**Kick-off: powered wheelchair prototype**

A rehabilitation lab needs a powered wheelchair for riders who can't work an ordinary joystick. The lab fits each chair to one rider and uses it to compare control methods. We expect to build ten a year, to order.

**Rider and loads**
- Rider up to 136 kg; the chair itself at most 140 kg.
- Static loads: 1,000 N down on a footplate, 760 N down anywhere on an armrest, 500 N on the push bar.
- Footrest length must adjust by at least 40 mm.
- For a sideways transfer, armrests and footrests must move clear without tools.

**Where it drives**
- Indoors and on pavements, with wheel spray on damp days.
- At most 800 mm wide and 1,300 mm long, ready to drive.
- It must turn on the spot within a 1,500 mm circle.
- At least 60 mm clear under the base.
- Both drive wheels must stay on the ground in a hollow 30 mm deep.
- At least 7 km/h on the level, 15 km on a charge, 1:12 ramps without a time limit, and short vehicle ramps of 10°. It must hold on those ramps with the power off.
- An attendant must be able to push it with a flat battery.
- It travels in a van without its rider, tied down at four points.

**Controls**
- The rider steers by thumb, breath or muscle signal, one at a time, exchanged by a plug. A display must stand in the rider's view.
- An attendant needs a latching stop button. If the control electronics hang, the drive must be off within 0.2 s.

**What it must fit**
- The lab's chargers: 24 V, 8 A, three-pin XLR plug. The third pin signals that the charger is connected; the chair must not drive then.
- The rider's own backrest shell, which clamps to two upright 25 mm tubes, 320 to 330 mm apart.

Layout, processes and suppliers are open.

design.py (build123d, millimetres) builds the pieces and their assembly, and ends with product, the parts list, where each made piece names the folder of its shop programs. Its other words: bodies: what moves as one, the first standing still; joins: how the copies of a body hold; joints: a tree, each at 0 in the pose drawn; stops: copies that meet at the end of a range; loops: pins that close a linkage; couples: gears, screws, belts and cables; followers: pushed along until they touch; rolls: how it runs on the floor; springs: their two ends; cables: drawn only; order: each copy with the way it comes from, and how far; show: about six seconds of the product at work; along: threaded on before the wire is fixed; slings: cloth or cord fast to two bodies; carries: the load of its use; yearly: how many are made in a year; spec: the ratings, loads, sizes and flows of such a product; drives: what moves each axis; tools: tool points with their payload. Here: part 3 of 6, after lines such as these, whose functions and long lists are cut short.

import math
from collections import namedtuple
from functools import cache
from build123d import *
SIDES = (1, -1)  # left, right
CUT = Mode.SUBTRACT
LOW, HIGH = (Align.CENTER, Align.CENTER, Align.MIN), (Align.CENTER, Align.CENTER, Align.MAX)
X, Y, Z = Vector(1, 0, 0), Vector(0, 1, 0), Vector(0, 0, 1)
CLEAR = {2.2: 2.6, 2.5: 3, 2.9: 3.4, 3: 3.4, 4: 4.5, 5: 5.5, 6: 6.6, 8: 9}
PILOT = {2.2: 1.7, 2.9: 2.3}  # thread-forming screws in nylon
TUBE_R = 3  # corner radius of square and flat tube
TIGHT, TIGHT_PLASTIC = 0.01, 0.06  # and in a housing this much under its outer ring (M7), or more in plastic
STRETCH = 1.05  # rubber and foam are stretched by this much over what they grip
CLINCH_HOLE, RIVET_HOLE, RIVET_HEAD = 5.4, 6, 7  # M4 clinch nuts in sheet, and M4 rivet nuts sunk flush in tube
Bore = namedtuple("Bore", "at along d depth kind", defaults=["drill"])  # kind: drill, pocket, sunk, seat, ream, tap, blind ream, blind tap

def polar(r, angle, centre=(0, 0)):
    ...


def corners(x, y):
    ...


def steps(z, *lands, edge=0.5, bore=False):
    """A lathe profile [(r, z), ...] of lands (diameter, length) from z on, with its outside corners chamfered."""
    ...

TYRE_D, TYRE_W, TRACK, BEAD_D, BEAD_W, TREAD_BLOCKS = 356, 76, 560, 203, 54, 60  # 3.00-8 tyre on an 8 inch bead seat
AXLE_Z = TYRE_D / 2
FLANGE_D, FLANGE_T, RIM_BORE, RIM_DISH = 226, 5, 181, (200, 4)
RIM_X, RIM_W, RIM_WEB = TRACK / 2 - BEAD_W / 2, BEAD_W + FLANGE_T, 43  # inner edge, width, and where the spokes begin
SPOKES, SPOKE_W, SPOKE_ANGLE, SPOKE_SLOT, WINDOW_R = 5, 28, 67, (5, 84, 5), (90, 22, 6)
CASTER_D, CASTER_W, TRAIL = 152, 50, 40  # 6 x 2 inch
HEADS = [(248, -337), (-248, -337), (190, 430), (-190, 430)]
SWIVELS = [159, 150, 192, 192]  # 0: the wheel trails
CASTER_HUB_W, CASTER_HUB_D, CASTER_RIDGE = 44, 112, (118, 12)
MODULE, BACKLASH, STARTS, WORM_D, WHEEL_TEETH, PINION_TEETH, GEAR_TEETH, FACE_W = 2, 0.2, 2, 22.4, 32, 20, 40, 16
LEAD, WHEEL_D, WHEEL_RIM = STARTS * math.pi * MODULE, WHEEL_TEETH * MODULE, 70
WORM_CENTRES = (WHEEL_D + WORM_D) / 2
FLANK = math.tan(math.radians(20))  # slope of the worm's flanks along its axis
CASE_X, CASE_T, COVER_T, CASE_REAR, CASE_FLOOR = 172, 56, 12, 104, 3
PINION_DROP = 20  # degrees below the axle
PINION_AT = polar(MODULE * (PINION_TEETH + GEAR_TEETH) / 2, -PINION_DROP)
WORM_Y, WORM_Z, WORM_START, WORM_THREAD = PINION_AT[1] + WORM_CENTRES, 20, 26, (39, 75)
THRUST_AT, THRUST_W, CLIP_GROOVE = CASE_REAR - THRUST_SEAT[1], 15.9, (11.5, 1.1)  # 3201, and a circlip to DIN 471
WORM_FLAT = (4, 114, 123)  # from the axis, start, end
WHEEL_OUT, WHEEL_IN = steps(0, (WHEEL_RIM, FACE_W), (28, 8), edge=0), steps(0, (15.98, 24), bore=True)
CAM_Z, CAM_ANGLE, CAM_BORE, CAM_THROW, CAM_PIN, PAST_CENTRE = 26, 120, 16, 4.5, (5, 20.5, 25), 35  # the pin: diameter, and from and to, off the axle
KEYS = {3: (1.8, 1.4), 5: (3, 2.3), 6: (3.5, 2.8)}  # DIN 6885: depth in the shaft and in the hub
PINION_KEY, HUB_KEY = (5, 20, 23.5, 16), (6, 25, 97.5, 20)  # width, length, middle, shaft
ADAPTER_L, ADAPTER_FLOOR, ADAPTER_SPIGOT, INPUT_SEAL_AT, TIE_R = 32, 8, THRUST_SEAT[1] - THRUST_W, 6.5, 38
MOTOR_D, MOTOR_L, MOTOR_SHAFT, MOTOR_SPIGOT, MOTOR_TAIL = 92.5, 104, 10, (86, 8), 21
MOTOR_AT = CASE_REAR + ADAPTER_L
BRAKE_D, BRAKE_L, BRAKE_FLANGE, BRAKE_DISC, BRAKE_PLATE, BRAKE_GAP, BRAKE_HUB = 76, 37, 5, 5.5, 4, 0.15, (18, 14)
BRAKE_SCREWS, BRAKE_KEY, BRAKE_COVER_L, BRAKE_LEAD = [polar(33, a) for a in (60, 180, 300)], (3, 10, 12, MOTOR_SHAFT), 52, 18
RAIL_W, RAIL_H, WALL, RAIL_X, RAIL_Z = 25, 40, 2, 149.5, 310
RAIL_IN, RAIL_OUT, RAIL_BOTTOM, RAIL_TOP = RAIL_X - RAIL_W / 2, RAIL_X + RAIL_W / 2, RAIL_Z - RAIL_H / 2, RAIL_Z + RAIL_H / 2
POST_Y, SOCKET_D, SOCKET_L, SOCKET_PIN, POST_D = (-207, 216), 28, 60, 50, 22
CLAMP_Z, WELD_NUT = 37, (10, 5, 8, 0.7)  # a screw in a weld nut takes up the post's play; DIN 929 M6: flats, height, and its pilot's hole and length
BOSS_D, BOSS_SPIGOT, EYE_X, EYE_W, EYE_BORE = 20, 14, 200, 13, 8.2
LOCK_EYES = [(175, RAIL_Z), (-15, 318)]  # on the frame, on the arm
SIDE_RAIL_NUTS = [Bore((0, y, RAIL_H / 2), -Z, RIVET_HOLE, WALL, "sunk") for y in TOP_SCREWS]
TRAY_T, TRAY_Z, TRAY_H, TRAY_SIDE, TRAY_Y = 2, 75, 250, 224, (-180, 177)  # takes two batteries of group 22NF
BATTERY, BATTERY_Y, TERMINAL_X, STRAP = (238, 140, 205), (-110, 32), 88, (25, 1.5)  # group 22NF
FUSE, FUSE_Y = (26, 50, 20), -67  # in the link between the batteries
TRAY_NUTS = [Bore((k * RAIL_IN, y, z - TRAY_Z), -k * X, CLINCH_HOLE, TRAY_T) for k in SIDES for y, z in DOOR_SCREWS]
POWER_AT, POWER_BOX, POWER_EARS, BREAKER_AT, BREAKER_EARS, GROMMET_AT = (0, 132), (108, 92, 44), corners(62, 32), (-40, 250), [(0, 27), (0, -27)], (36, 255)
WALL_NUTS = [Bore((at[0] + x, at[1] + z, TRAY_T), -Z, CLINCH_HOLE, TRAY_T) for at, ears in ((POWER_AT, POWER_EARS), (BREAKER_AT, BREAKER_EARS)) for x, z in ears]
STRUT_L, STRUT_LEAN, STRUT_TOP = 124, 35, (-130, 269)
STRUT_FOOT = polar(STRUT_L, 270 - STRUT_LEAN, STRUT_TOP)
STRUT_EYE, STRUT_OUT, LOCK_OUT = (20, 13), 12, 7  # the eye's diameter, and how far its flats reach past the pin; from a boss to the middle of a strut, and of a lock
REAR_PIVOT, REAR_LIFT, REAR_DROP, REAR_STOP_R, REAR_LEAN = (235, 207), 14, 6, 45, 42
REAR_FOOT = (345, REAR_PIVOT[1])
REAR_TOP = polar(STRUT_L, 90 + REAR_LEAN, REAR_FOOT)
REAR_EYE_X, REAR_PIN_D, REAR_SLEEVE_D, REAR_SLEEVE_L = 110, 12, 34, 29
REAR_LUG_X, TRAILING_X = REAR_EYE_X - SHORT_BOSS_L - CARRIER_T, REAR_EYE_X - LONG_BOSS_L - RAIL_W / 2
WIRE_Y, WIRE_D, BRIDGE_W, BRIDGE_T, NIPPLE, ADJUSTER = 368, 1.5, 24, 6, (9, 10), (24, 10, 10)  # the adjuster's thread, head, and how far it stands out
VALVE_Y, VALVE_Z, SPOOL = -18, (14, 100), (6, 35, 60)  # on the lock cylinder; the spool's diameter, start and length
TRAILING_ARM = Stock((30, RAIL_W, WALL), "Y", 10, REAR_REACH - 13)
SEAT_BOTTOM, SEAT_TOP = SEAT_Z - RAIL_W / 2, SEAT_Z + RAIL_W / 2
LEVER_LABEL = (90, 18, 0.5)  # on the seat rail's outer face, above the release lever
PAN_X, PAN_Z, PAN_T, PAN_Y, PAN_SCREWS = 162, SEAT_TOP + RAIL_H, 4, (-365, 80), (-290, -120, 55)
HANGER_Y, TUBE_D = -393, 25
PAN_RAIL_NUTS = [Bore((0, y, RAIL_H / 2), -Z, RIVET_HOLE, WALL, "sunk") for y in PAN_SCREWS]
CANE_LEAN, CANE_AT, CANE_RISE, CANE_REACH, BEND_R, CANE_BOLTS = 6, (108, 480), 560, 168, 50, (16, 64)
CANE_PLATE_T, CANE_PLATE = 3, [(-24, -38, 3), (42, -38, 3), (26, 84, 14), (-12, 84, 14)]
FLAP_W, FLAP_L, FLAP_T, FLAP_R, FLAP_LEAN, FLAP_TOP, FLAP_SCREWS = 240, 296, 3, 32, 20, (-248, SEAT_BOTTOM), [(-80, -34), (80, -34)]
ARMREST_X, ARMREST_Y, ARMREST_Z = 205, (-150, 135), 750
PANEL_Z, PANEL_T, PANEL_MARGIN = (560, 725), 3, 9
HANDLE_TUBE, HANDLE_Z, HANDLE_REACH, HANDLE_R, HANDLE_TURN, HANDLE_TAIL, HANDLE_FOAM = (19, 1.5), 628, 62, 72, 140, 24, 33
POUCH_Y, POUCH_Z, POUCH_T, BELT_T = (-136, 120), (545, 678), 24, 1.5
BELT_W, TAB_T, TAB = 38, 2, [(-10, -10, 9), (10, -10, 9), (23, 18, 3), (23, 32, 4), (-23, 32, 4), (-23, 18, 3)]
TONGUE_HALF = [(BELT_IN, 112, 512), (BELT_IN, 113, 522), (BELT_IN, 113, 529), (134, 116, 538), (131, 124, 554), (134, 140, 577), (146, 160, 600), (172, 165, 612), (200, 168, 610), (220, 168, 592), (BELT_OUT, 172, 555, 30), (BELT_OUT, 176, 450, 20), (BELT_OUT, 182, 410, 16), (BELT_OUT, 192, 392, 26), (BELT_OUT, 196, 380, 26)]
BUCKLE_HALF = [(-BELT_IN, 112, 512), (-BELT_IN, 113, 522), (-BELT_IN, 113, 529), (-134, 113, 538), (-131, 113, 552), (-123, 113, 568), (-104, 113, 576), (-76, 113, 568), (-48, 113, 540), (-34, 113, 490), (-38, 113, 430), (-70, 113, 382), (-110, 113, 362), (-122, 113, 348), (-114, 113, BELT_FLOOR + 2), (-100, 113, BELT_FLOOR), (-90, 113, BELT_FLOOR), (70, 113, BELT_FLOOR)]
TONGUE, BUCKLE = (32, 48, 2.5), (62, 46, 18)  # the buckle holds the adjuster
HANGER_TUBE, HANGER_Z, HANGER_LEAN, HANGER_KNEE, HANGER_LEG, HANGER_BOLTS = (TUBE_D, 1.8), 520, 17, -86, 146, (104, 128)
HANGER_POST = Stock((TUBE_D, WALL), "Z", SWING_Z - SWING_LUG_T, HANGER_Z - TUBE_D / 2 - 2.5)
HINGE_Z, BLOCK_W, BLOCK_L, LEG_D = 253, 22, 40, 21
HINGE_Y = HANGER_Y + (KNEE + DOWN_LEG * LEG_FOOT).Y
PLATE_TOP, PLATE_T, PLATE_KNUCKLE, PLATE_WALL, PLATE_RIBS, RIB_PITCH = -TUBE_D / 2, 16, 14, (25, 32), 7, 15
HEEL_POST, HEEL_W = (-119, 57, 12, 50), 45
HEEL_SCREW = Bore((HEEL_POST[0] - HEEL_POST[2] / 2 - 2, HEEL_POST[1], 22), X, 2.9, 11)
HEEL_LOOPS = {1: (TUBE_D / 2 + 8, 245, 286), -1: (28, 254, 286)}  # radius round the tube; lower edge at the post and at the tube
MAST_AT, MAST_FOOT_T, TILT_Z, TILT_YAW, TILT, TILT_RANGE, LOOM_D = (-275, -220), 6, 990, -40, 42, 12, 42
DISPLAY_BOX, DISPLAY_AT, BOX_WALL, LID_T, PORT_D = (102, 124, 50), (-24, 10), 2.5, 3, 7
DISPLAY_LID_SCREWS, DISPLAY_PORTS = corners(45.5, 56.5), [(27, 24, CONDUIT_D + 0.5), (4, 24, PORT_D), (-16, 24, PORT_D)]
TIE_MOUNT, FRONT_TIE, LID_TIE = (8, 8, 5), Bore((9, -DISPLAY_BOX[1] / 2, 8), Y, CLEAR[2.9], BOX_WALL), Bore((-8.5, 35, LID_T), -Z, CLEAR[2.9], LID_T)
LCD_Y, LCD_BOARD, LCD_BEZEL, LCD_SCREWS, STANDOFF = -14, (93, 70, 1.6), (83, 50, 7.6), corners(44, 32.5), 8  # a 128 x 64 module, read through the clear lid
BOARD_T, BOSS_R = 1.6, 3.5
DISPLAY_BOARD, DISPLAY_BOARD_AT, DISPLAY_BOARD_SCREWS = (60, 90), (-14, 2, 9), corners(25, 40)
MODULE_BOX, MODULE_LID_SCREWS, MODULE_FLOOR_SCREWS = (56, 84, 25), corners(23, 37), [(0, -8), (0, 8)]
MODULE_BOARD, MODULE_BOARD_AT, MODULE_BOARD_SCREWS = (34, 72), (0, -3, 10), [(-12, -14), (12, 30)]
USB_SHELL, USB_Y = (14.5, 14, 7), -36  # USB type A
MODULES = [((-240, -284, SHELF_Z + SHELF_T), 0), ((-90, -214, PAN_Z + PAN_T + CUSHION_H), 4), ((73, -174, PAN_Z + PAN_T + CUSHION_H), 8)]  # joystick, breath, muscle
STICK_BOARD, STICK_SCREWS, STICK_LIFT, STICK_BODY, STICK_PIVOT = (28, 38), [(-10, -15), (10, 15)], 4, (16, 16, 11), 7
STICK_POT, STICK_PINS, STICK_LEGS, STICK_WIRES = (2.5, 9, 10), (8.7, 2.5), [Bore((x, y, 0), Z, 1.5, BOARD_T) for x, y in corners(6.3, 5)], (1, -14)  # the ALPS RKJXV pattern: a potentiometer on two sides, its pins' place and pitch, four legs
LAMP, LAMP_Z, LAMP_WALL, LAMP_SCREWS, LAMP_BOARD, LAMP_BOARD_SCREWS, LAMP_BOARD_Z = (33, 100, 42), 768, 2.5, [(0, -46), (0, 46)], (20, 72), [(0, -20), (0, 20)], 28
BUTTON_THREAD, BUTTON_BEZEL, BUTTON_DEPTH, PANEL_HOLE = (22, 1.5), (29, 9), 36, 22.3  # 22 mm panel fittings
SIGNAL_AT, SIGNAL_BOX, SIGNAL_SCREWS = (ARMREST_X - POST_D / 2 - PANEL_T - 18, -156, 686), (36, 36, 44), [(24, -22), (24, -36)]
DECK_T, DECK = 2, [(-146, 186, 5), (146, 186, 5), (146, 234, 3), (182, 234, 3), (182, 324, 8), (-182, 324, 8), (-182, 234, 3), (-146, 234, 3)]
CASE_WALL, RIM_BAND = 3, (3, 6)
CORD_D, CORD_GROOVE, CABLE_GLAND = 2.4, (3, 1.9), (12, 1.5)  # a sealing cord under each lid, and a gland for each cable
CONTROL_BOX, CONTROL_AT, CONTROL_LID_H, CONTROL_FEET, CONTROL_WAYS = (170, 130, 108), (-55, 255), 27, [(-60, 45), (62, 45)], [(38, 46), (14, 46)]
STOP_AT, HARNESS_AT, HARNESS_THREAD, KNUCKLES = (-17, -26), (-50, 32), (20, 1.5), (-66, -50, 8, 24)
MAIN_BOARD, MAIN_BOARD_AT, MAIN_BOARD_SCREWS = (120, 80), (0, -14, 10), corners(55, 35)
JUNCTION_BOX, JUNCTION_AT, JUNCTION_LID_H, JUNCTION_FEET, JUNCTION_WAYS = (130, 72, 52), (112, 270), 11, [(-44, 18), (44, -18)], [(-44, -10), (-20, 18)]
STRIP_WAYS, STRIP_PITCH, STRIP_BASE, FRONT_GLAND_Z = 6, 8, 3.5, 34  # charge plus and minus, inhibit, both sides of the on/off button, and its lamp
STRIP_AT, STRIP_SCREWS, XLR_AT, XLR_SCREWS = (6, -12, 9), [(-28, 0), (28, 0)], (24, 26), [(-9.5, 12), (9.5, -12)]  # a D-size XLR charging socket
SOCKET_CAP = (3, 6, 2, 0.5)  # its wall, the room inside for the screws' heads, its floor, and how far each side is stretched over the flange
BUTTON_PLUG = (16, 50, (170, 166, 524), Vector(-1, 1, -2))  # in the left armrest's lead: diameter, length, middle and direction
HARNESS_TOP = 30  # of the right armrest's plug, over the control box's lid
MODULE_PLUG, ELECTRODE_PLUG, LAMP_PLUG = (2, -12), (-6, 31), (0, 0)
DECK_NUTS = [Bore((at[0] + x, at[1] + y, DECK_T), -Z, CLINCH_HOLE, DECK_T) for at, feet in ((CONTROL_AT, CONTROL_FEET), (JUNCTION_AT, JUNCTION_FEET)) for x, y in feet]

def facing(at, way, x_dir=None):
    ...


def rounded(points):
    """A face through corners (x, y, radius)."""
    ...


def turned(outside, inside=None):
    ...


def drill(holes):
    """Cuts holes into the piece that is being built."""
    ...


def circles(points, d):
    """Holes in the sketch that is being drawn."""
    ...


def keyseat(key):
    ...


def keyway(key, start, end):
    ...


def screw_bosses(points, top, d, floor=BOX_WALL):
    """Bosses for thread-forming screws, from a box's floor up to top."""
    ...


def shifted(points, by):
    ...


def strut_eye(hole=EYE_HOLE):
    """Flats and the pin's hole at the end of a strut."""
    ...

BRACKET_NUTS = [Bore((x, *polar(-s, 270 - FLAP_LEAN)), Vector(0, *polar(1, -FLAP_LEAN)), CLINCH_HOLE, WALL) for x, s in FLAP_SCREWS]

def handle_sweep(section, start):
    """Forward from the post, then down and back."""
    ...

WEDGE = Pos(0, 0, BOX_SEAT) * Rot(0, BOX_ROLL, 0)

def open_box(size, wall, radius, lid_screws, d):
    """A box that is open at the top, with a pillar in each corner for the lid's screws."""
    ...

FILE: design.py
def make_signal_housing():
    """Its front lies on z = 0; it is open at the back."""
    w, h, depth = SIGNAL_BOX
    with BuildPart() as housing:
        with BuildSketch():
            RectangleRounded(w, h, 3)
        extrude(amount=-depth)
        with Locations((w / 2 - 6, h / 2 + 4, -depth / 2 - 6)):
            Box(12, 14, 28)
        with Locations((0, 0, -CASE_WALL)):
            Box(w - 4, h - 4, depth, align=HIGH, mode=CUT)
        drill([Bore((0, 0, 0), -Z, PANEL_HOLE, CASE_WALL)] + [Bore((w / 2, y, z), -X, PILOT[2.9], 9) for y, z in SIGNAL_SCREWS])
    return housing.part


def lid_screws(size):
    return corners(size[0] / 2 - 8, size[1] / 2 - 8)


def enclosure(size, feet, ways):
    w, l, h = size
    with BuildPart() as box:
        add(open_box(size, CASE_WALL, 7, lid_screws(size), 2.9))
        with BuildSketch(Plane.XY.offset(h)):
            RectangleRounded(w + 2 * RIM_BAND[0], l + 2 * RIM_BAND[0], 9)
            RectangleRounded(w - 2, l - 2, 6, mode=CUT)
        extrude(amount=-RIM_BAND[1])
        with BuildSketch(Plane.XY.offset(h)):
            for k, mode in ((1, Mode.ADD), (-1, CUT)):
                RectangleRounded(w + k * CORD_GROOVE[0], l + k * CORD_GROOVE[0], 7 + k * CORD_GROOVE[0] / 2, mode=mode)
        extrude(amount=-CORD_GROOVE[1], mode=CUT)
        drill([Bore((x, y, 0), Z, d, CASE_WALL) for points, d in ((feet, CLEAR[4]), (ways, CABLE_GLAND[0] + 0.3)) for x, y in points])
    return box.part


def enclosure_lid(size, height):
    w, l, _ = size
    with BuildPart() as lid:
        with BuildSketch():
            RectangleRounded(w, l, 7)
        extrude(amount=height)
        fillet(lid.edges().group_by(Axis.Z)[-1], 4)
        with BuildSketch():
            RectangleRounded(w + 2 * RIM_BAND[0], l + 2 * RIM_BAND[0], 9)
        extrude(amount=RIM_BAND[1])
        with BuildSketch():
            Rectangle(w - 2 * CASE_WALL, l - 2 * CASE_WALL)
            with Locations(*corners(w / 2, l / 2)):
                RectangleRounded(28, 28, 5, mode=CUT)
        extrude(amount=height - CASE_WALL, mode=CUT)
        with Locations(*[(x, y, height) for x, y in lid_screws(size)]):
            CounterBoreHole(CLEAR[2.9] / 2, 3.5, height - 5)
    return lid.part


def make_control_box():
    with BuildPart() as box:
        add(enclosure(CONTROL_BOX, CONTROL_FEET, CONTROL_WAYS))
        screw_bosses(shifted(MAIN_BOARD_SCREWS, MAIN_BOARD_AT), MAIN_BOARD_AT[2], 2.9, CASE_WALL)
    return box.part


def make_control_lid():
    with BuildPart() as lid:
        add(enclosure_lid(CONTROL_BOX, CONTROL_LID_H))
        with Locations(*[facing((x, -CONTROL_BOX[1] / 2 - 3, 10), X) for x in KNUCKLES]):
            Cylinder(5.5, 12)  # grip knuckles along the front edge, and the bar through them
        with Locations(facing((KNUCKLES[0], -CONTROL_BOX[1] / 2 - 3, 10), X)):
            Cylinder(3.5, KNUCKLES[-1] - KNUCKLES[0], align=LOW)
        drill([Bore((*STOP_AT, CONTROL_LID_H), -Z, PANEL_HOLE, CASE_WALL), Bore((*HARNESS_AT, CONTROL_LID_H), -Z, HARNESS_THREAD[0] + 0.3, CASE_WALL)])
    return lid.part


def make_junction_box():
    rear = JUNCTION_BOX[1] / 2
    with BuildPart() as box:
        add(enclosure(JUNCTION_BOX, JUNCTION_FEET, JUNCTION_WAYS))
        screw_bosses(shifted(STRIP_SCREWS, STRIP_AT), STRIP_AT[2], 2.9, CASE_WALL)
        with Locations((XLR_AT[0], rear - CASE_WALL, XLR_AT[1])):
            Box(32, 4, 38, align=(Align.CENTER, Align.MAX, Align.CENTER))
        drill([Bore((XLR_AT[0], rear, XLR_AT[1]), -Y, 24, 7)] + [Bore((XLR_AT[0] - x, rear, XLR_AT[1] + z), -Y, PILOT[2.9], 7) for x, z in XLR_SCREWS])
        drill([Bore((STRIP_AT[0], -rear, FRONT_GLAND_Z), Y, CABLE_GLAND[0] + 0.3, CASE_WALL)])
    return box.part


def make_junction_lid():
    return enclosure_lid(JUNCTION_BOX, JUNCTION_LID_H)


def board(size, screws, hole):
    with BuildPart() as bare:
        with BuildSketch():
            RectangleRounded(*size, 2)
            circles(screws, hole)
        extrude(amount=BOARD_T)
    return bare.part


def make_interface_board():
    return board(MAIN_BOARD, MAIN_BOARD_SCREWS, 3.2)


def make_display_board():
    return board(DISPLAY_BOARD, DISPLAY_BOARD_SCREWS, 2.7)


def make_module_board():
    return board(MODULE_BOARD, MODULE_BOARD_SCREWS, 2.7)


def make_muscle_board():
    return board(MODULE_BOARD, MODULE_BOARD_SCREWS, 2.7)


def make_stick_board():
    with BuildPart() as bare:
        add(board(STICK_BOARD, STICK_SCREWS, 2.7))
        drill(STICK_LEGS)
    return bare.part


def make_lamp_board():
    return board(LAMP_BOARD, LAMP_BOARD_SCREWS, 2.7)


# ================================================================ bought parts
CAP_HEADS = {4: (7, 3), 5: (8.5, 4), 6: (10, 5), 8: (13, 6)}  # ISO 4762: head, key
BUTTON_HEADS = {2.5: (4.7, 1.5), 3: (5.7, 2), 4: (7.6, 2.5), 5: (9.5, 3), 6: (10.5, 4), 8: (14, 5), 10: (17.5, 6)}  # ISO 7380
LOCK_NUTS = {6: (10, 5.2, 7), 8: (13, 6.8, 9.2), 12: (18, 10.8, 14.4)}  # ISO 7040: across flats, hexagon, height
BEARINGS = {608: (8, 22, 7, 12.5), 3201: (12, 32, THRUST_W, 18.5), 6001: (12, 28, 8, 17.1), 6003: (17, 35, 10, 22.8), 6204: (20, 47, 14, 28.6)}  # bore, outside, width, inner ring


def socket_screw(profile, key, depth):
    with BuildPart() as screw:
        add(turned(profile))
        with BuildSketch(Plane.XY.offset(profile[-1][1])):
            RegularPolygon(key / 2, 6, major_radius=False)
        extrude(amount=-depth, mode=CUT)
    return screw.part


def shank(m, length):
    tip = min(0.12 * m, 0.6)
    return [(m / 2 - tip, -length), (m / 2, tip - length)]


@cache
def make_cap_screw(m, length):
    head, key = CAP_HEADS[m]
    return socket_screw([*shank(m, length), (m / 2, 0), (head / 2, 0), (head / 2, 0.9 * m), (0.45 * head, m)], key, 0.55 * m)


@cache
def make_button_screw(m, length):
    head, key = BUTTON_HEADS[m]
    return socket_screw([*shank(m, length), (m / 2, 0), (head / 2, 0), (head / 2, 0.08 * m), (0.45 * head, 0.25 * m), (0.65 * key, 0.55 * m)], key, 0.35 * m)


def make_countersunk_screw():
    return socket_screw([*shank(8, 20), (4, -4.96), (8.96, 0)], 5, 3)


@cache
def make_tapping_screw(d, length):
    with BuildPart() as screw:
        add(turned([(0.1 * d, -length), (d / 2, 0.8 * d - length), (d / 2, 0), (0.95 * d, 0), (0.95 * d, 0.48 * d), (0.62 * d, 0.83 * d)]))
        with Locations((0, 0, 0.83 * d)):
            for turn in (0, 90):
                Box(d, 0.2 * d, 0.4 * d, rotation=(0, 0, turn), align=HIGH, mode=CUT)
    return screw.part


def make_shoulder_screw(d, length, m, thread, neck, head, height, key):
    """ISO 7379; the shoulder's end seats on z = 0."""
    return socket_screw([*shank(m, thread), (m / 2, -neck), (0.38 * m, -neck), (0.38 * m, 0), (d / 2 - 0.015, 0), (d / 2 - 0.015, length), (head / 2, length), (head / 2, length + height - 0.5), (head / 2 - 0.5, length + height)], key, 0.6 * height)


def make_set_screw(m, length):
    return socket_screw([*shank(m, length), (m / 2, 0)], m / 2, 0.4 * m)


def make_hand_screw(length, d, height, lobes=0):
    """M6, with a round or lobed head over z = 0."""
    with BuildPart() as screw:
        add(turned([*shank(6, length), (3, 0), *steps(0, (d, height), edge=0.8)]))
        if lobes:
            with PolarLocations(0.6 * d, lobes):
                Cylinder(0.2 * d, height, align=LOW, mode=CUT)
    return screw.part


def make_circlip():
    with BuildPart() as clip:
        add(make_ring(CLIP_GROOVE[0], 15.5, 1))
        Box(10, 2, 1, align=(Align.MIN, Align.CENTER, Align.MIN), mode=CUT)
    return clip.part


def make_spring_pin(d, length):
    with BuildPart() as pin:
        add(turned(steps(-length / 2, (d, length), edge=0.4), steps(-length / 2, (0.6 * d, length), edge=0, bore=True)))
        Box(d, 0.5, length, align=(Align.MIN, Align.CENTER, Align.CENTER), mode=CUT)
    return pin.part


def make_tie_mount():
    """It stands on z = 0 and is screwed from below; a tie through its slot holds the leads."""
    with BuildPart() as mount:
        Box(*TIE_MOUNT, align=LOW)
        Cylinder(PILOT[2.9] / 2, TIE_MOUNT[2], align=LOW, mode=CUT)
        with Locations((2.8, 0, TIE_MOUNT[2] / 2)):
            Box(1, TIE_MOUNT[1], 2.8, mode=CUT)
    return mount.part


def make_adjuster():
    """The sheath ends in its head, over z = 0."""
    length, head, _ = ADJUSTER
    return turned([*shank(6, length), (3, 0), *steps(0, (head, head))], [(1.25, -length), (1.25, 3), (2.6, 3), (2.6, head)])


def make_thin_nut():
    with BuildPart() as nut:
        with BuildSketch():
            RegularPolygon(5, 6, major_radius=False)
            Circle(3, mode=CUT)
        extrude(amount=3)
    return nut.part


def make_weld_nut():
    flats, height, hole, pilot = WELD_NUT
    with BuildPart() as nut:
        with BuildSketch():
            RegularPolygon(flats / 2, 6, major_radius=False)
        extrude(amount=height)
        Cylinder(hole / 2 - 0.05, pilot, align=HIGH)
        Hole(3)
    return nut.part


def wheel_gap(w):
    """The two flanks of a tooth gap of the worm wheel, w from its middle plane: what the worm's thread sweeps there."""
    deepest = math.sqrt((WORM_D / 2 + 1.25 * MODULE) ** 2 - w**2)
    root, rim, flanks = WORM_CENTRES - deepest + 0.05, WHEEL_RIM / 2 + 0.3, []
    for k in SIDES:
        flank = []
        for r in (root + (rim - root) * (i / 5) ** 1.3 for i in range(6)):
            angles = []
            for h in (deepest - (deepest - WORM_CENTRES + r) * j / 80 for j in range(80)):  # from the worm's axis
                along = k * (math.pi * MODULE / 4 + BACKLASH / 2 - (math.hypot(h, w) - WORM_D / 2) * FLANK) + LEAD * math.atan2(w, h) / math.tau
                reach = math.sqrt(r**2 - (WORM_CENTRES - h) ** 2)
                angles += [math.atan2(x, WORM_CENTRES - h) - 2 * (x - along) / WHEEL_D for x in (reach, -reach)]
            flank.append(polar(r, 180 / WHEEL_TEETH + math.degrees(k * max(k * a for a in angles))))
        flanks.append(flank)
    return flanks


def make_worm_wheel():
    """Its throat wraps the worm, so the teeth bear along lines; one stands on +x."""
    with BuildPart() as gap:
        for w in ((FACE_W + 1) * (i / 6 - 0.5) for i in range(7)):
            first, second = wheel_gap(w)
            with BuildSketch(Plane.XY.offset(FACE_W / 2 + w)):
                with BuildLine():
                    Spline(first)
                    Line(first[-1], second[-1])
                    Spline(second[::-1])
                    Line(second[0], first[0])
                make_face()
        loft()
    with BuildPart() as wheel:
        add(turned(WHEEL_OUT, WHEEL_IN))
        with Locations((0, 0, FACE_W / 2)):
            Torus(WORM_CENTRES, WORM_D / 2 - MODULE, mode=CUT)
        keyway(PINION_KEY, 0, WHEEL_IN[-1][1])
        add([gap.part.moved(Rot(0, 0, 360 / WHEEL_TEETH * i)) for i in range(WHEEL_TEETH)], mode=CUT, clean=False)
    return wheel.part


@cache
def make_lock_nut(m):
    flats, hexagon, height = LOCK_NUTS[m]
    with BuildPart() as nut:
        with BuildSketch():
            RegularPolygon(flats / 2, 6, major_radius=False)
        extrude(amount=hexagon)
        with Locations((0, 0, hexagon)):
            Cone(0.47 * flats, 0.4 * flats, height - hexagon, align=LOW)
        Cylinder(m / 2, height, align=LOW, mode=CUT)
    return nut.part


def make_clinch_nut():
    return turned([(CLINCH_HOLE / 2, -0.9), (CLINCH_HOLE / 2, 0), (3.95, 0), (3.95, 2)], [(2, -0.9), (2, 2)])


def make_rivet_nut():
    """Its head lies flush at z = 0; the collar that folds out behind the wall is left off."""
    r = RIVET_HOLE / 2
    return turned([(r - 0.4, -10), (r + 0.02, -9.6), (r + 0.02, r + 0.02 - RIVET_HEAD / 2), (RIVET_HEAD / 2, 0)], [(2, -10), (2, -5.5), (2.35, -5.5), (2.35, 0)])


def make_o_ring(bore, cord):
    with BuildPart() as ring:
        Torus((bore + cord) / 2, cord / 2)
    return ring.part


@cache
def make_ring(bore, outside, height):
    return turned([(outside / 2, 0), (outside / 2, height)], [(bore / 2, 0), (bore / 2, height)])


@cache
def make_bearing(size):
    """Inner and outer ring."""
    bore, outside, width, race = BEARINGS[size]
    inner = turned([(race / 2, 0), (race / 2, width)], steps(0, (bore, width), edge=0.3, bore=True))
    lip = 0.25 * race + 0.25 * outside + 1.5
    outer = turned(steps(0, (outside, width), edge=0.3), [(lip, 0), (lip, 0.3), (race / 2 + 0.05, 0.3), (race / 2 + 0.05, width - 0.3), (lip, width - 0.3), (lip, width)])
    return inner, outer


def make_flanged_bush(bore, outside, length, flange, t):
    """The flange lies on z = 0, and the sleeve points down."""
    return turned([(outside / 2 - 0.5, t - length), (outside / 2, t - length + 1), (outside / 2, 0), (flange / 2, 0), (flange / 2, t)], [(bore / 2, t - length), (bore / 2, t)])


def make_shaft_seal(d, outside, width=7):
    """The lip faces the oil at +z."""
    r, out = d / 2, outside / 2
    return turned([(out - 0.5, 0), (out, 0.7), (out, width - 0.7), (out - 0.5, width)], [(r + 1.5, 0), (r + 1.4, 2), (r, 5), (r + 1.6, 6.6), (r + 2.6, 6), (r + 2.1, 2), (out - 1.5, 2), (out - 1.5, width)])


def make_key(width, length, edge=0.3):
    """DIN 6885 A, along x, standing on z = 0."""
    with BuildPart() as key:
        with BuildSketch():
            SlotOverall(length, width)
        extrude(amount=width)
        if edge:
            chamfer(key.edges().filter_by(Plane.XY), edge)
    return key.part


def make_tube_plug(section, way=0):
    """A head over z = 0 and a hollow shank with three ribs; a cable's way may pass through it."""
    *size, wall = section
    layers = [(0, 0, 4, Mode.ADD), (wall + 1, 0, -12, Mode.ADD), *[(wall - 0.04, z, -1, Mode.ADD) for z in (-2, -6, -10)], (wall + 2.5, 0, -12, CUT)]
    with BuildPart() as plug:
        for inset, z, height, mode in layers:
            with BuildSketch(Plane.XY.offset(z)):
                if len(size) == 1:
                    Circle(size[0] / 2 - inset)
                else:
                    RectangleRounded(size[0] - 2 * inset, size[1] - 2 * inset, max(TUBE_R - inset, 1))
            extrude(amount=height, mode=mode)
        fillet(plug.edges().group_by(Axis.Z)[-1], 2)
        if way:
            Hole(way / 2)
    return plug.part


def make_drive_tyre():
    r, half, flange = TYRE_D / 2, TYRE_W / 2, FLANGE_D / 2
    seat, bead = BEAD_D / 2 - 2.5, STRETCH * BEAD_W / 2  # the rim squeezes the filling and the ring screws the beads, which carry the torque
    with BuildPart() as tyre:
        with BuildSketch(Plane.XZ):
            with BuildLine():
                Polyline((flange + 1, -bead), (seat, -bead), (seat, bead), (flange + 1, bead))
                for k in SIDES:
                    ThreePointArc((flange + 1, k * bead), (r - 35, k * half), (r - 11, k * (half - 8)))
                ThreePointArc((r - 11, 8 - half), (r, 0), (r - 11, half - 8))
            make_face()
            with Locations(*[(r - abs(w) / 4, w) for w in (-19, -6.5, 6.5, 19)]):
                Rectangle(8, 2, mode=CUT)
        revolve(axis=Axis.Z)
        notches = [Pos(r - 5, 0, k * 28) * Rot(0, -k * 48, 0) * Box(9, 5, 22, mode=Mode.PRIVATE) for k in SIDES]
        notches += [Rot(0, 0, 180 / TREAD_BLOCKS) * Pos(r - 1, 0, k * 12.7) * Rot(k * 22, -k * 16, 0) * Box(6, 3, 12, mode=Mode.PRIVATE) for k in SIDES]
        notches += [Pos(r, 0, 0) * Rot(22, 0, 0) * Box(5, 3, 12, mode=Mode.PRIVATE)]
        add([notch.moved(Rot(0, 0, 360 / TREAD_BLOCKS * i)) for notch in notches for i in range(TREAD_BLOCKS)], mode=CUT, clean=False)
    return tyre.part


def make_caster_tyre(grooves=()):
    r, half, seat, (ridge, ridge_w) = CASTER_D / 2, CASTER_W / 2, CASTER_HUB_D / 2 / STRETCH, CASTER_RIDGE
    with BuildPart() as tyre:
        with BuildSketch(Plane.XZ):
            add(rounded([(seat, -half, 2), (r - 3, -half, 11), (r + 0.3, 0, 40), (r - 3, half, 11), (seat, half, 2)]))
            with Locations((seat, 0)):
                Rectangle(ridge / STRETCH - 2 * seat, ridge_w, mode=CUT)
            for w in grooves:
                with Locations((r - abs(w) / 8, w)):
                    Rectangle(3.5, 1.5, mode=CUT)
        revolve(axis=Axis.Z)
    return tyre.part


def make_motor_stator():
    """Its front face lies on z = 0: can with four magnets, end bells, brush caps and the holes of two tie bolts."""
    r, (spigot, step) = MOTOR_D / 2, MOTOR_SPIGOT
    with BuildPart() as stator:
        add(turned(steps(-2, (57.9, 2), (MOTOR_D, MOTOR_L - step), (spigot, step)), [(MOTOR_SHAFT / 2 + 0.03, -2), (MOTOR_SHAFT / 2 + 0.03, 8), (r - 4, 8), (r - 4, MOTOR_L - 14), (MOTOR_SHAFT / 2 + 0.03, MOTOR_L - 14), (MOTOR_SHAFT / 2 + 0.03, MOTOR_L)]))
        with BuildSketch(Plane.XY.offset(14)):
            Circle(r - 3.9)
            Circle(33, mode=CUT)
            for turn in (0, 90):
                Rectangle(14, MOTOR_D, rotation=turn, mode=CUT)
        extrude(amount=50)
        with Locations(*[facing((*polar(16.1, a), MOTOR_L - 24), Vector(*polar(1, a))) for a in (45, 135, 225, 315)]):
            Cylinder(7, r - 14, align=LOW)
        with Locations(*[(0, k * TIE_R, MOTOR_L) for k in SIDES]):
            CounterBoreHole(CLEAR[5] / 2, 4.6, 5.5)
        drill([Bore((x, y, MOTOR_L), -Z, 4, 11) for x, y in BRAKE_SCREWS] + [Bore((k * spigot / 2, 0, MOTOR_L - step / 2), -k * X, 3, 6) for k in SIDES])
    return stator.part


COUPLING_AT, COUPLING_L = WORM_FLAT[1] - MOTOR_AT, 19


def make_motor_armature():
    with BuildPart() as armature:
        add(turned(steps(COUPLING_AT + 10, (MOTOR_SHAFT, 20), (14, 6), (64, 50), (14, 6), (32, 18), (14, 2), (MOTOR_SHAFT, 14 + MOTOR_TAIL))))
        with Locations((WORM_FLAT[0], 0, COUPLING_AT + COUPLING_L)):
            Box(5, 12, 12, align=(Align.MIN, Align.CENTER, Align.MAX), mode=CUT)
        keyseat((*BRAKE_KEY[:2], MOTOR_L + BRAKE_KEY[2], MOTOR_SHAFT))
    return armature.part


def make_coupling():
    with BuildPart() as coupling:
        with BuildSketch():
            Circle(13)
            with BuildSketch(mode=CUT):
                Circle(MOTOR_SHAFT / 2)
                with Locations((WORM_FLAT[0] + 1, 0)):
                    Rectangle(2, MOTOR_SHAFT, mode=CUT)
        extrude(amount=COUPLING_L)
    return coupling.part


def make_brake_body():
    low = BRAKE_FLANGE + BRAKE_DISC + BRAKE_PLATE + BRAKE_GAP
    with BuildPart() as body:
        Cylinder(BRAKE_D / 2, BRAKE_L, align=LOW)
        with Locations((0, 0, BRAKE_FLANGE)):
            Cylinder(BRAKE_D / 2, low - BRAKE_FLANGE, align=LOW, mode=CUT)
        with Locations(*BRAKE_SCREWS):
            Cylinder(3.5, BRAKE_L, align=LOW)
        drill([Bore((0, 0, 0), Z, BRAKE_HUB[0] + 1, BRAKE_L)] + [Bore((x, y, 0), Z, 4.3, BRAKE_L) for x, y in BRAKE_SCREWS])
    return body.part


def make_brake_plate():
    with BuildPart() as plate:
        with BuildSketch(Plane.XY.offset(BRAKE_FLANGE + BRAKE_DISC)):
            Circle(BRAKE_D / 2 - 0.5)
            Circle(BRAKE_HUB[0] / 2 + 0.5, mode=CUT)
            circles(BRAKE_SCREWS, 7.4)
        extrude(amount=BRAKE_PLATE)
    return plate.part


def make_brake_rotor():
    with BuildPart() as rotor:
        add(turned(steps(BRAKE_FLANGE, (57, BRAKE_DISC), (BRAKE_HUB[0], BRAKE_HUB[1] - BRAKE_DISC), edge=0), steps(BRAKE_FLANGE, (MOTOR_SHAFT, BRAKE_HUB[1]), edge=0.3, bore=True)))
        keyway(BRAKE_KEY, BRAKE_FLANGE, BRAKE_FLANGE + BRAKE_HUB[1])
    return rotor.part


def make_lock_cylinder():
    with BuildPart() as cylinder:
        add(turned(steps(-9, (18, 23), (24, 112), edge=1.5)))
        drill([Bore((0, 0, 126), -Z, 10.05, 90)])
        with Locations((0, VALVE_Y, VALVE_Z[0])):
            Cylinder(7.5, VALVE_Z[1] - VALVE_Z[0], align=LOW)  # the valve; the sheath stops in its rear end
        drill([Bore((0, VALVE_Y, VALVE_Z[1]), -Z, SPOOL[0] + 0.05, VALVE_Z[1] - VALVE_Z[0] - 6), Bore((0, VALVE_Y, VALVE_Z[0]), Z, 5.2, 4), Bore((0, VALVE_Y, VALVE_Z[0]), Z, 2.5, 7)])
        strut_eye()
    return cylinder.part


def make_lock_rod():
    with BuildPart() as rod:
        add(turned(steps(-9, (18, 25), (10, 104))))
        strut_eye()
    return rod.part


def make_lock_spool():
    return turned(steps(SPOOL[1], (SPOOL[0], SPOOL[2])))


def make_battery():
    w, l, h = BATTERY
    with BuildPart() as battery:
        Box(w, l, h, align=LOW)
        fillet(battery.edges().filter_by(Axis.Z), 8)
        with Locations(*[(k * TERMINAL_X, -40, h) for k in SIDES]):
            Box(26, 30, 23, align=LOW)  # terminals, in their boots
    return battery.part


def make_link_fuse():
    with BuildPart() as holder:
        Box(*FUSE, align=LOW)
        fillet(holder.edges().filter_by(Axis.Z), 4)
    return holder.part


def make_battery_strap():
    w, _, h = BATTERY
    with BuildPart() as strap:
        with BuildSketch(Plane.XZ):
            with Locations((0, (h - TRAY_T) / 2)):
                RectangleRounded(w + 2 * STRAP[1], h + TRAY_T + 2 * STRAP[1], STRAP[1])
                Rectangle(w, h + TRAY_T, mode=CUT)
        extrude(amount=STRAP[0] / 2, both=True)
        with Locations((0, 0, h)):
            Box(40, STRAP[0] + 6, 9, align=LOW)  # cam buckle
    return strap.part


POWER_PLUGS = dict(zip(("right motor", "minus", "bus", "charger", "plus", "left motor"), range(-45, 46, 18)))


def make_power_module():
    """Its back lies on z = 0; the plugs of both motors, the battery, the charger and the control bus stand on +y."""
    w, h, depth = POWER_BOX
    with BuildPart() as module:
        with BuildSketch():
            RectangleRounded(2 * POWER_EARS[0][0] + 14, h - 12, 6)
            circles(POWER_EARS, CLEAR[4])
        extrude(amount=4)
        with BuildSketch():
            RectangleRounded(w, h, 5)
        extrude(amount=depth)
        with Locations((0, 0, depth)):
            with GridLocations(10, 0, 9, 1):
                Box(5, h, 8, mode=CUT)
        with Locations(*[(x, h / 2, 22) for x in POWER_PLUGS.values()]):
            Box(16, 16, 24)
    return module.part


def make_breaker():
    with BuildPart() as breaker:
        with BuildSketch():
            RectangleRounded(40, 68, 6)
            circles(BREAKER_EARS, CLEAR[4])
        extrude(amount=4)
        Box(40, 42, 32, align=LOW)
        with Locations((0, 0, 32)):
            Cylinder(6, 5, align=LOW)  # trip button
    return breaker.part


def make_grommet(hole, bore, panel):
    """The panel lies on z = 0."""
    flange = 1.2 * hole
    return turned(steps(-2, (flange, 2), (hole, panel), (flange, 2), edge=0), steps(-2, (bore, panel + 4), bore=True))


def make_lid_grommet(bore=3):
    """The lid lies on z = 0; the tapered lip is pushed through it from above."""
    r = PORT_D / 2
    return turned([(r - 0.5, -2), (r + 0.5, 0), (r, 0), (r, LID_T), (1.2 * r, LID_T), (1.2 * r, LID_T + 2)], steps(-2, (bore, LID_T + 4), bore=True))


def make_handle_foam():
    return handle_sweep((HANDLE_FOAM, (HANDLE_FOAM - HANDLE_TUBE[0] / STRETCH) / 2), POST_D / 2 + 4)


def make_pouch():
    """Its back lies on z = 0."""
    (front, rear), (bottom, top) = POUCH_Y, POUCH_Z
    with BuildPart() as pouch:
        with BuildSketch():
            add(rounded([(front, bottom, 18), (rear, bottom, 18), (rear, top, 8), (front, top, 8)]))
        extrude(amount=POUCH_T)
        fillet(pouch.faces().sort_by(Axis.Z)[-1].edges(), 6)
        with BuildSketch():
            add(rounded([(front + 6, top - 62, 14), (rear - 6, top - 62, 14), (rear - 6, top + 2, 7), (front + 6, top + 2, 7)]))
        extrude(amount=POUCH_T + 5)
        fillet(pouch.faces().sort_by(Axis.Z)[-1].edges(), 4)
    return pouch.part


def webbing(places):
    """A band whose width lies along y; its sewn loops are drawn as laps."""
    points, sections = [Vector(x, 0, z) for x, _, z, *_ in places], []
    for i, (x, y, z, *width) in enumerate(places):
        near = points[max(i - 1, 0):i + 2]
        with BuildSketch(Plane((x, y, z), Y, sum(((b - a).normalized() for a, b in zip(near, near[1:])), Vector()))) as section:
            Rectangle(*width or [BELT_W], BELT_T)
        sections.append(section.sketch)
    with BuildPart() as band:
        for pair in zip(sections, sections[1:]):
            loft(pair, ruled=True)
    return band.part


def make_lap_belt():
    return webbing(TONGUE_HALF)


def make_buckle_belt():
    return webbing(BUCKLE_HALF)


def make_belt_plate():
    with BuildPart() as plate:
        with BuildSketch():
            add(rounded(TAB))
            Circle(CLEAR[6] / 2, mode=CUT)
            with Locations((0, 24)):
                SlotOverall(BELT_W + 1, 4, mode=CUT)
        extrude(amount=TAB_T)
    return plate.part


def make_belt_tongue():
    """It hangs along -y from its webbing."""
    w, l, t = TONGUE
    with BuildPart() as tongue:
        with BuildSketch():
            add(rounded([(-w / 2, 10, 3), (-w / 2, -6, 3), (-10, -12, 2), (-10, 10 - l, 6), (10, 10 - l, 6), (10, -12, 2), (w / 2, -6, 3), (w / 2, 10, 3)]))
            with Locations((0, 22 - l)):
                RectangleRounded(10, 10, 1.5, mode=CUT)
        extrude(amount=t)
    return tongue.part


def make_belt_buckle():
    """It lies along +x from its webbing, with the push button on top and the tongue's mouth at the far end."""
    l, w, h = BUCKLE
    with BuildPart() as buckle:
        with BuildSketch():
            with Locations((l / 2, 0)):
                RectangleRounded(l, w, 6)
        extrude(amount=h)
        fillet(buckle.edges().group_by(Axis.Z)[-1], 3)
        with Locations((l, 0, 5)):
            Box(56, 22, TONGUE[2] + 0.5, mode=CUT)
        with Locations((0.6 * l, 0, h)):
            Box(24, 24, 3, mode=CUT)
    return buckle.part


def make_heel_loop(k):
    """A sewn band round the footplate's post and the leg tube, about the hinge."""
    (x, y, d, _), (radius, at_post, at_tube) = HEEL_POST, HEEL_LOOPS[k]
    tube = polar(TUBE_D / 2 - 0.2 - radius, 90 - k * 25, (0, (at_tube + HEEL_W - HINGE_Z - BLOCK_W / 2) * math.tan(math.radians(HANGER_LEAN))))
    span, heading = math.dist((k * x, y), tube), math.degrees(math.atan2(tube[1] - y, tube[0] - k * x))
    spread = math.degrees(math.acos((d / 2 - radius) / span))
    with BuildPart() as loop:
        with BuildSketch():
            for t, mode in ((2, Mode.ADD), (0, CUT)):
                with BuildSketch(mode=mode):
                    with BuildLine():
                        near = ThreePointArc(*[polar(d / 2 + t, heading + a, (k * x, y)) for a in (spread, 180, -spread)])
                        far = ThreePointArc(*[polar(radius + t, heading + a, tube) for a in (spread, 0, -spread)])
                        Line(near @ 0, far @ 0)
                        Line(near @ 1, far @ 1)
                    make_face()
        extrude(amount=2 * HEEL_W, both=True)
        with BuildSketch(Plane.XZ):
            edge = [(k * u, z - HINGE_Z) for u, z in ((x - 20, at_post), (x, at_post), (-30, at_tube), (40, at_tube))]
            add(rounded([(u, z, 0) for u, z in edge] + [(u, z + HEEL_W, 0) for u, z in edge[::-1]]))
        extrude(amount=2 * y, both=True, mode=Mode.INTERSECT)
        drill([Bore((k * HEEL_SCREW.at[0], *HEEL_SCREW.at[1:]), k * X, CLEAR[HEEL_SCREW.d], 4)])
    return loop.part


def make_gaiter():
    """A corrugated sleeve over the mast, which its cuff grips; the top is cut slanted."""
    r, cuff, length, slant = LOOM_D / 2, TUBE_D / 2 / STRETCH, 135, TILT + 3
    outside = [(r - drop, 5 * i + z) for i in range(length // 5) for drop, z in ((2, 0), (0, 1), (0, 3), (2, 4))] + [(r - 2, length)]
    with BuildPart() as gaiter:
        add(turned(outside, [(cuff, 0), (cuff, 10), (r - 3, 10), (r - 3, length)]))
        split(bisect_by=Plane((0, 0, length - r * math.tan(math.radians(slant)) - 0.5), z_dir=(0, *polar(1, 90 - slant))), keep=Keep.BOTTOM)
    return gaiter.part


def make_lcd_board():
    """Its front lies on z = 0."""
    with BuildPart() as lcd:
        with BuildSketch():
            Rectangle(*LCD_BOARD[:2])
            circles(LCD_SCREWS, 3)
        extrude(amount=-LCD_BOARD[2])
    return lcd.part


def make_lcd_screen():
    with BuildPart() as screen:
        Box(*LCD_BEZEL, align=LOW)
        with Locations((0, 0, LCD_BEZEL[2])):
            Box(72, 40, 1, mode=CUT)
    return screen.part


def make_standoff():
    with BuildPart() as standoff:
        with BuildSketch():
            RegularPolygon(2.5, 6, major_radius=False)
            Circle(1.25, mode=CUT)
        extrude(amount=STANDOFF)
    return standoff.part


def make_usb_socket():
    w, l, h = USB_SHELL
    with BuildPart() as socket:
        Box(w, l, h, align=LOW)
        with Locations((0, -l / 2, h / 2)):
            Box(12, 18, 4.45, mode=CUT)  # its spring fingers grip the plug
    return socket.part


def make_usb_plug():
    """Its shoulder lies at y = 0, and its shell points to +y."""
    with BuildPart() as plug:
        with BuildSketch(Plane.XZ):
            RectangleRounded(16, 8, 2)
        extrude(amount=24)
        with Locations(facing((0, -24, 0), -Y)):
            Cone(3.8, 2.8, 10, align=LOW)
        Box(12, 12, 4.5, align=(Align.CENTER, Align.MIN, Align.CENTER))
    return plug.part


def make_stick_body():
    with BuildPart() as body:
        Box(*STICK_BODY, align=LOW)
        with PolarLocations((STICK_BODY[0] + STICK_POT[0]) / 2, 2, angular_range=180):
            Box(*STICK_POT, align=LOW)
        with Locations((0, 0, STICK_PIVOT)):
            Sphere(4.05, mode=CUT)
            Cone(3, 6, STICK_BODY[2] - STICK_PIVOT, align=LOW, mode=CUT)
    return body.part


def make_stick_knob():
    """About its pivot: ball, stem, dust dome and thumb cap."""
    with BuildPart() as knob:
        with BuildSketch(Plane.XZ):
            with BuildLine():
                ThreePointArc((0, -4), (4, 0), polar(4, 68))
                Polyline(polar(4, 68), (1.5, 12.8), polar(13.2, 76))
                ThreePointArc(polar(13.2, 76), polar(13.2, 50), polar(13.2, 28))
                Line(polar(13.2, 28), polar(14.4, 28))
                ThreePointArc(polar(14.4, 28), polar(14.4, 50), polar(14.4, 72))
                Polyline(polar(14.4, 72), (4.4, 21), (10, 22.5), (10, 24.5))
                ThreePointArc((10, 24.5), (5, 26.4), (0, 27))
                Line((0, 27), (0, -4))
            make_face()
        revolve(axis=Axis.Z)
    return knob.part


def make_pressure_sensor():
    """It hangs under z = 0, and its barb stands up through the lid."""
    with BuildPart() as sensor:
        Box(16, 16, 6, align=HIGH)
        Cylinder(2, 14, align=LOW)
        Cylinder(1, 14, align=LOW, mode=CUT)
    return sensor.part

def make_button_body():
    """Bezel on z = 0, threaded barrel and contact block below."""
    (d, height), thread = BUTTON_BEZEL, BUTTON_THREAD[0]
    with BuildPart() as body:
        add(turned(steps(-BUTTON_DEPTH, (19, BUTTON_DEPTH - 16), (thread, 16), (d, height), edge=1)))
        with Locations((0, 0, height)):
            Cylinder(11.5, 4, align=HIGH, mode=CUT)
    return body.part


def make_button_lens():
    return turned(steps(BUTTON_BEZEL[1] - 4, (23, 6), edge=1))


def make_panel_nut(thread):
    with BuildPart() as nut:
        with BuildSketch():
            RegularPolygon(thread / 2 + 2, 6, major_radius=False)
            Circle(thread / 2, mode=CUT)
        extrude(amount=4)
    return nut.part


def make_harness_socket():
    """Its flange lies on the lid at z = 0."""
    return turned(steps(-10, (HARNESS_THREAD[0], 10), (25, 4), (22, 14), edge=1))


def make_harness_plug():
    """Drawn on its socket, with a tight bore for the bayonet ring."""
    r = (22 - TIGHT_PLASTIC) / 2
    return turned(steps(4.5, (28, 15.5), (18, HARNESS_TOP - 20)), [(r, 4.5), (r, 18.3), (0, 18.3), (0, HARNESS_TOP)])


def make_cable_gland():
    return turned(steps(-8, (CABLE_GLAND[0], 8), (16, 4), (14, 12), edge=1), steps(-8, (5, 24), bore=True))


def make_lid_seal(size):
    """It lies in the groove of a rim at z = 0."""
    with BuildPart() as seal:
        with BuildSketch(Plane.XY.offset(CORD_D / 2 - CORD_GROOVE[1]), mode=Mode.PRIVATE) as rim:
            RectangleRounded(*size[:2], 7)
        with BuildSketch(Plane.XZ):
            with Locations((size[0] / 2, CORD_D / 2 - CORD_GROOVE[1])):
                Circle(CORD_D / 2)
        sweep(path=rim.sketch.wire())
    return seal.part


def make_port_plug(d=PORT_D):
    return turned(steps(-2, (1.2 * d, 2), (d, BOX_WALL), (1.2 * d, 2), edge=0))


def make_terminal_strip():
    with BuildPart() as strip:
        with BuildSketch():
            RectangleRounded(2 * STRIP_SCREWS[1][0] + 10, 20, 2)
            circles(STRIP_SCREWS, CLEAR[2.9])
        extrude(amount=STRIP_BASE)
        with GridLocations(STRIP_PITCH, 0, STRIP_WAYS, 1):
            Box(7, 20, 15, align=LOW)
    return strip.part


def make_charging_socket():
    with BuildPart() as socket:
        with BuildSketch():
            RectangleRounded(26, 31, 3.5)
            circles(XLR_SCREWS, CLEAR[2.9])
        extrude(amount=2.5)
        Cylinder(11.8, 20, align=HIGH)
        drill([Bore((*polar(4, a), 2.5), -Z, 2.5, 14) for a in (0, 180, 270)])
    return socket.part


def make_socket_cap():
    """It grips the charging socket's flange, and its lip bears on the box; its tether is left off."""
    wall, room, floor, grip = SOCKET_CAP
    with BuildPart() as cap:
        with BuildSketch():
            RectangleRounded(26 + 2 * wall, 31 + 2 * wall, 3.5 + wall)
        extrude(amount=room + floor)
        with BuildSketch():
            RectangleRounded(26 - 2 * grip, 31 - 2 * grip, 3.5 - grip)
        extrude(amount=room, mode=CUT)
    return cap.part


def make_button_plug():
    """Plug and socket, drawn closed, with the grip ring in the middle."""
    d, length = BUTTON_PLUG[:2]
    return turned(steps(-length / 2, (d - 4, length / 2 - 10), (d, 20), (d - 4, length / 2 - 10), edge=1))


def make_lever_label():
    with BuildPart() as label:
        with BuildSketch():
            RectangleRounded(*LEVER_LABEL[:2], 2)
        extrude(amount=LEVER_LABEL[2])
    return label.part


# ================================================================ where things stand
def outward(k, x, y, z):
    """On the side k, with z pointing out of the chair and y up."""
    return facing((k * x, y, z), k * X, k * Y)


def inward(k, x, y, z):
    return facing((k * x, y, z), -k * X, k * Y)


def upright(k, x, t, y=0, z=0):
    """For a plate of thickness t that is drawn in side view, from x outward."""
    return facing((x if k > 0 else -x - t, y, z), X, Y)


def in_case(k, x=0, y=0, z=0):
    return outward(k, CASE_X, 0, AXLE_Z) * Pos(k * x, y, z)


def up(z):
    return Pos(0, 0, z)


FLIP = Rot(180, 0, 0)


def gear_turn(k):
    """The output gear meshes with the pinion, and a spoke stands near SPOKE_ANGLE."""
    line, tooth = 90 - k * (90 + PINION_DROP), 360 / GEAR_TEETH
    turn = line + tooth * ((line + 180) * PINION_TEETH / 360 - 0.5)
    return turn + tooth * round((SPOKE_ANGLE - turn) / tooth)


def on_key(key):
    return facing((key[3] / 2 - KEYS[key[0]][0], 0, key[2]), X, Z)


PINION = {k: in_case(k, *PINION_AT) for k in SIDES}
OUTPUT = {k: in_case(k) * Rot(0, 0, gear_turn(k)) for k in SIDES}
CAM = {k: in_case(k) * facing((0, 0, CAM_Z), Vector(*polar(1, 90 + k * (CAM_ANGLE - 90))), Z) * Rot(0, 0, k * PAST_CENTRE) for k in SIDES}
RIM = {k: OUTPUT[k] * up(RIM_X - CASE_X) for k in SIDES}
WORM = {k: facing((k * (CASE_X + WORM_Z), 0, AXLE_Z + WORM_Y), Y, -Z) for k in SIDES}
MOTOR = {k: facing((k * (CASE_X + WORM_Z), MOTOR_AT, AXLE_Z + WORM_Y), Y, -X) for k in SIDES}
WALL_AT = facing((0, TRAY_Y[1] - TRAY_T, 0), Y, -X)
SWIVEL = [Pos(*at) * Rot(0, 0, turn) for at, turn in zip(HEADS, SWIVELS)]
CASTER = [at * facing((0, TRAIL, CASTER_D / 2), X, Y) for at in SWIVEL]
STRUTS = [(k, x + STRUT_OUT, top, foot) for x, top, foot in ((EYE_X, STRUT_TOP, STRUT_FOOT), (REAR_EYE_X, REAR_TOP, REAR_FOOT)) for k in SIDES]
LOCKS = [(k, EYE_X + LOCK_OUT, *LOCK_EYES) for k in SIDES]
ADJUSTERS = [Pos(k * TRAILING_X, WIRE_Y, RAIL_TOP + BRIDGE_T) for k in SIDES]
NIPPLES = [Pos(k * TRAILING_X, WIRE_Y, REAR_PIVOT[1] - TRAILING_ARM.section[0] / 2 - NIPPLE[1]) for k in SIDES]


def from_eye(k, x, eye, other):
    return facing((k * x, *eye), Vector(0, *other) - Vector(0, *eye), -X)


SEAT_SOCKETS = [Pos(k * RAIL_X, y, RAIL_BOTTOM) * Rot(0, 0, 90 - 90 * k) for y in POST_Y for k in SIDES]
ARM_SOCKETS = [Pos(k * ARMREST_X, y, SEAT_TOP) * Rot(0, 0, turn) for k in SIDES for y, turn in zip(ARMREST_Y, (0, 180))]
SOCKETS = SEAT_SOCKETS + [at * Rot(0, 0, 90) for at in ARM_SOCKETS]
CANE = {k: Pos(k * PAN_X, *CANE_AT) * Rot(-CANE_LEAN, 0, 0) for k in (1, 0, -1)}
FLAP = facing((0, *FLAP_TOP), Vector(0, *polar(1, 180 - FLAP_LEAN)), X)
HANGER = {k: Pos(k * PAN_X, HANGER_Y, HANGER_Z) for k in SIDES}
LATCH = {k: Pos(k * PAN_X, HANGER_Y, HANGER_POST.end) for k in SIDES}
HINGE = {k: Pos(k * PAN_X, HINGE_Y, HINGE_Z) for k in SIDES}
LEGS = [at * up(BLOCK_W / 2) * Rot(-HANGER_LEAN, 0, 0) for at in HINGE.values()]
KNUCKLE = BLOCK_L / 2 + PLATE_KNUCKLE
MAST_TOP = Pos(*MAST_AT, TILT_Z) * Rot(0, 0, TILT_YAW)
BRACKET = MAST_TOP * Rot(-TILT, 0, 0)
DISPLAY = BRACKET * WEDGE * Pos(*DISPLAY_AT)
LCD = DISPLAY * Pos(0, LCD_Y, DISPLAY_BOX[2] - STANDOFF)
MODULE_AT = [Pos(*at) * Rot(0, 0, turn) for at, turn in MODULES]
STICK = MODULE_AT[0] * up(MODULE_BOX[2] + LID_T + STICK_LIFT)
LAMP_AT = facing((MODULES[0][0][0], MODULES[0][0][1] + LAMP[2] / 2, LAMP_Z), -Y, X)
SIGNAL = facing(SIGNAL_AT, -Y, X)
CONTROL, JUNCTION = [Pos(*at, SEAT_TOP + DECK_T) for at in (CONTROL_AT, JUNCTION_AT)]
CONTROL_TOP = CONTROL * up(CONTROL_BOX[2] + CONTROL_LID_H)
XLR = JUNCTION * facing((XLR_AT[0], JUNCTION_BOX[1] / 2, XLR_AT[1]), Y, -X)
BUTTON_PLUG_AT = facing(*BUTTON_PLUG[2:])
PANEL_X, CANE_FACE = ARMREST_X - POST_D / 2 - PANEL_T, TUBE_D / 2 + CANE_PLATE_T
BELT_PLATES = [CANE[k] * facing((-k * CANE_FACE, 0, CANE_BOLTS[0]), -k * X, -k * Y) for k in SIDES]
GLANDS = [at * Pos(*way) * FLIP for at, ways in ((CONTROL, CONTROL_WAYS), (JUNCTION, JUNCTION_WAYS)) for way in ways] + [JUNCTION * facing((STRIP_AT[0], -JUNCTION_BOX[1] / 2, FRONT_GLAND_Z), -Y)]
MODULE_PORTS = [at * facing((0, MODULE_BOX[1] / 2, MODULE_BOX[2] - 7), -Y) for at in MODULE_AT]
TIES = [(DISPLAY, FRONT_TIE), (MODULE_AT[2] * up(MODULE_BOX[2]), LID_TIE)]
SHEET_NUTS = [(up(TRAY_Z), TRAY_NUTS), (WALL_AT, WALL_NUTS), (Pos(0, *FLAP_TOP), BRACKET_NUTS), (up(SEAT_TOP), DECK_NUTS)]
TUBE_NUTS = [(Pos(k * x, 0, z), bores) for x, z, bores in ((RAIL_X, RAIL_Z, SIDE_RAIL_NUTS), (PAN_X, PAN_Z - RAIL_H / 2, PAN_RAIL_NUTS)) for k in SIDES]
CORD_PORTS = [DISPLAY * facing((x, DISPLAY_BOX[1] / 2, z), -Y) for x, z, _ in DISPLAY_PORTS[1:]] + [LAMP_AT * Pos(*LAMP_PLUG), MODULE_PORTS[2]] + [at * Pos(0, BRAKE_LEAD, MOTOR_L - MOTOR_SPIGOT[1] + BRAKE_COVER_L - BOX_WALL) for at in MOTOR.values()]
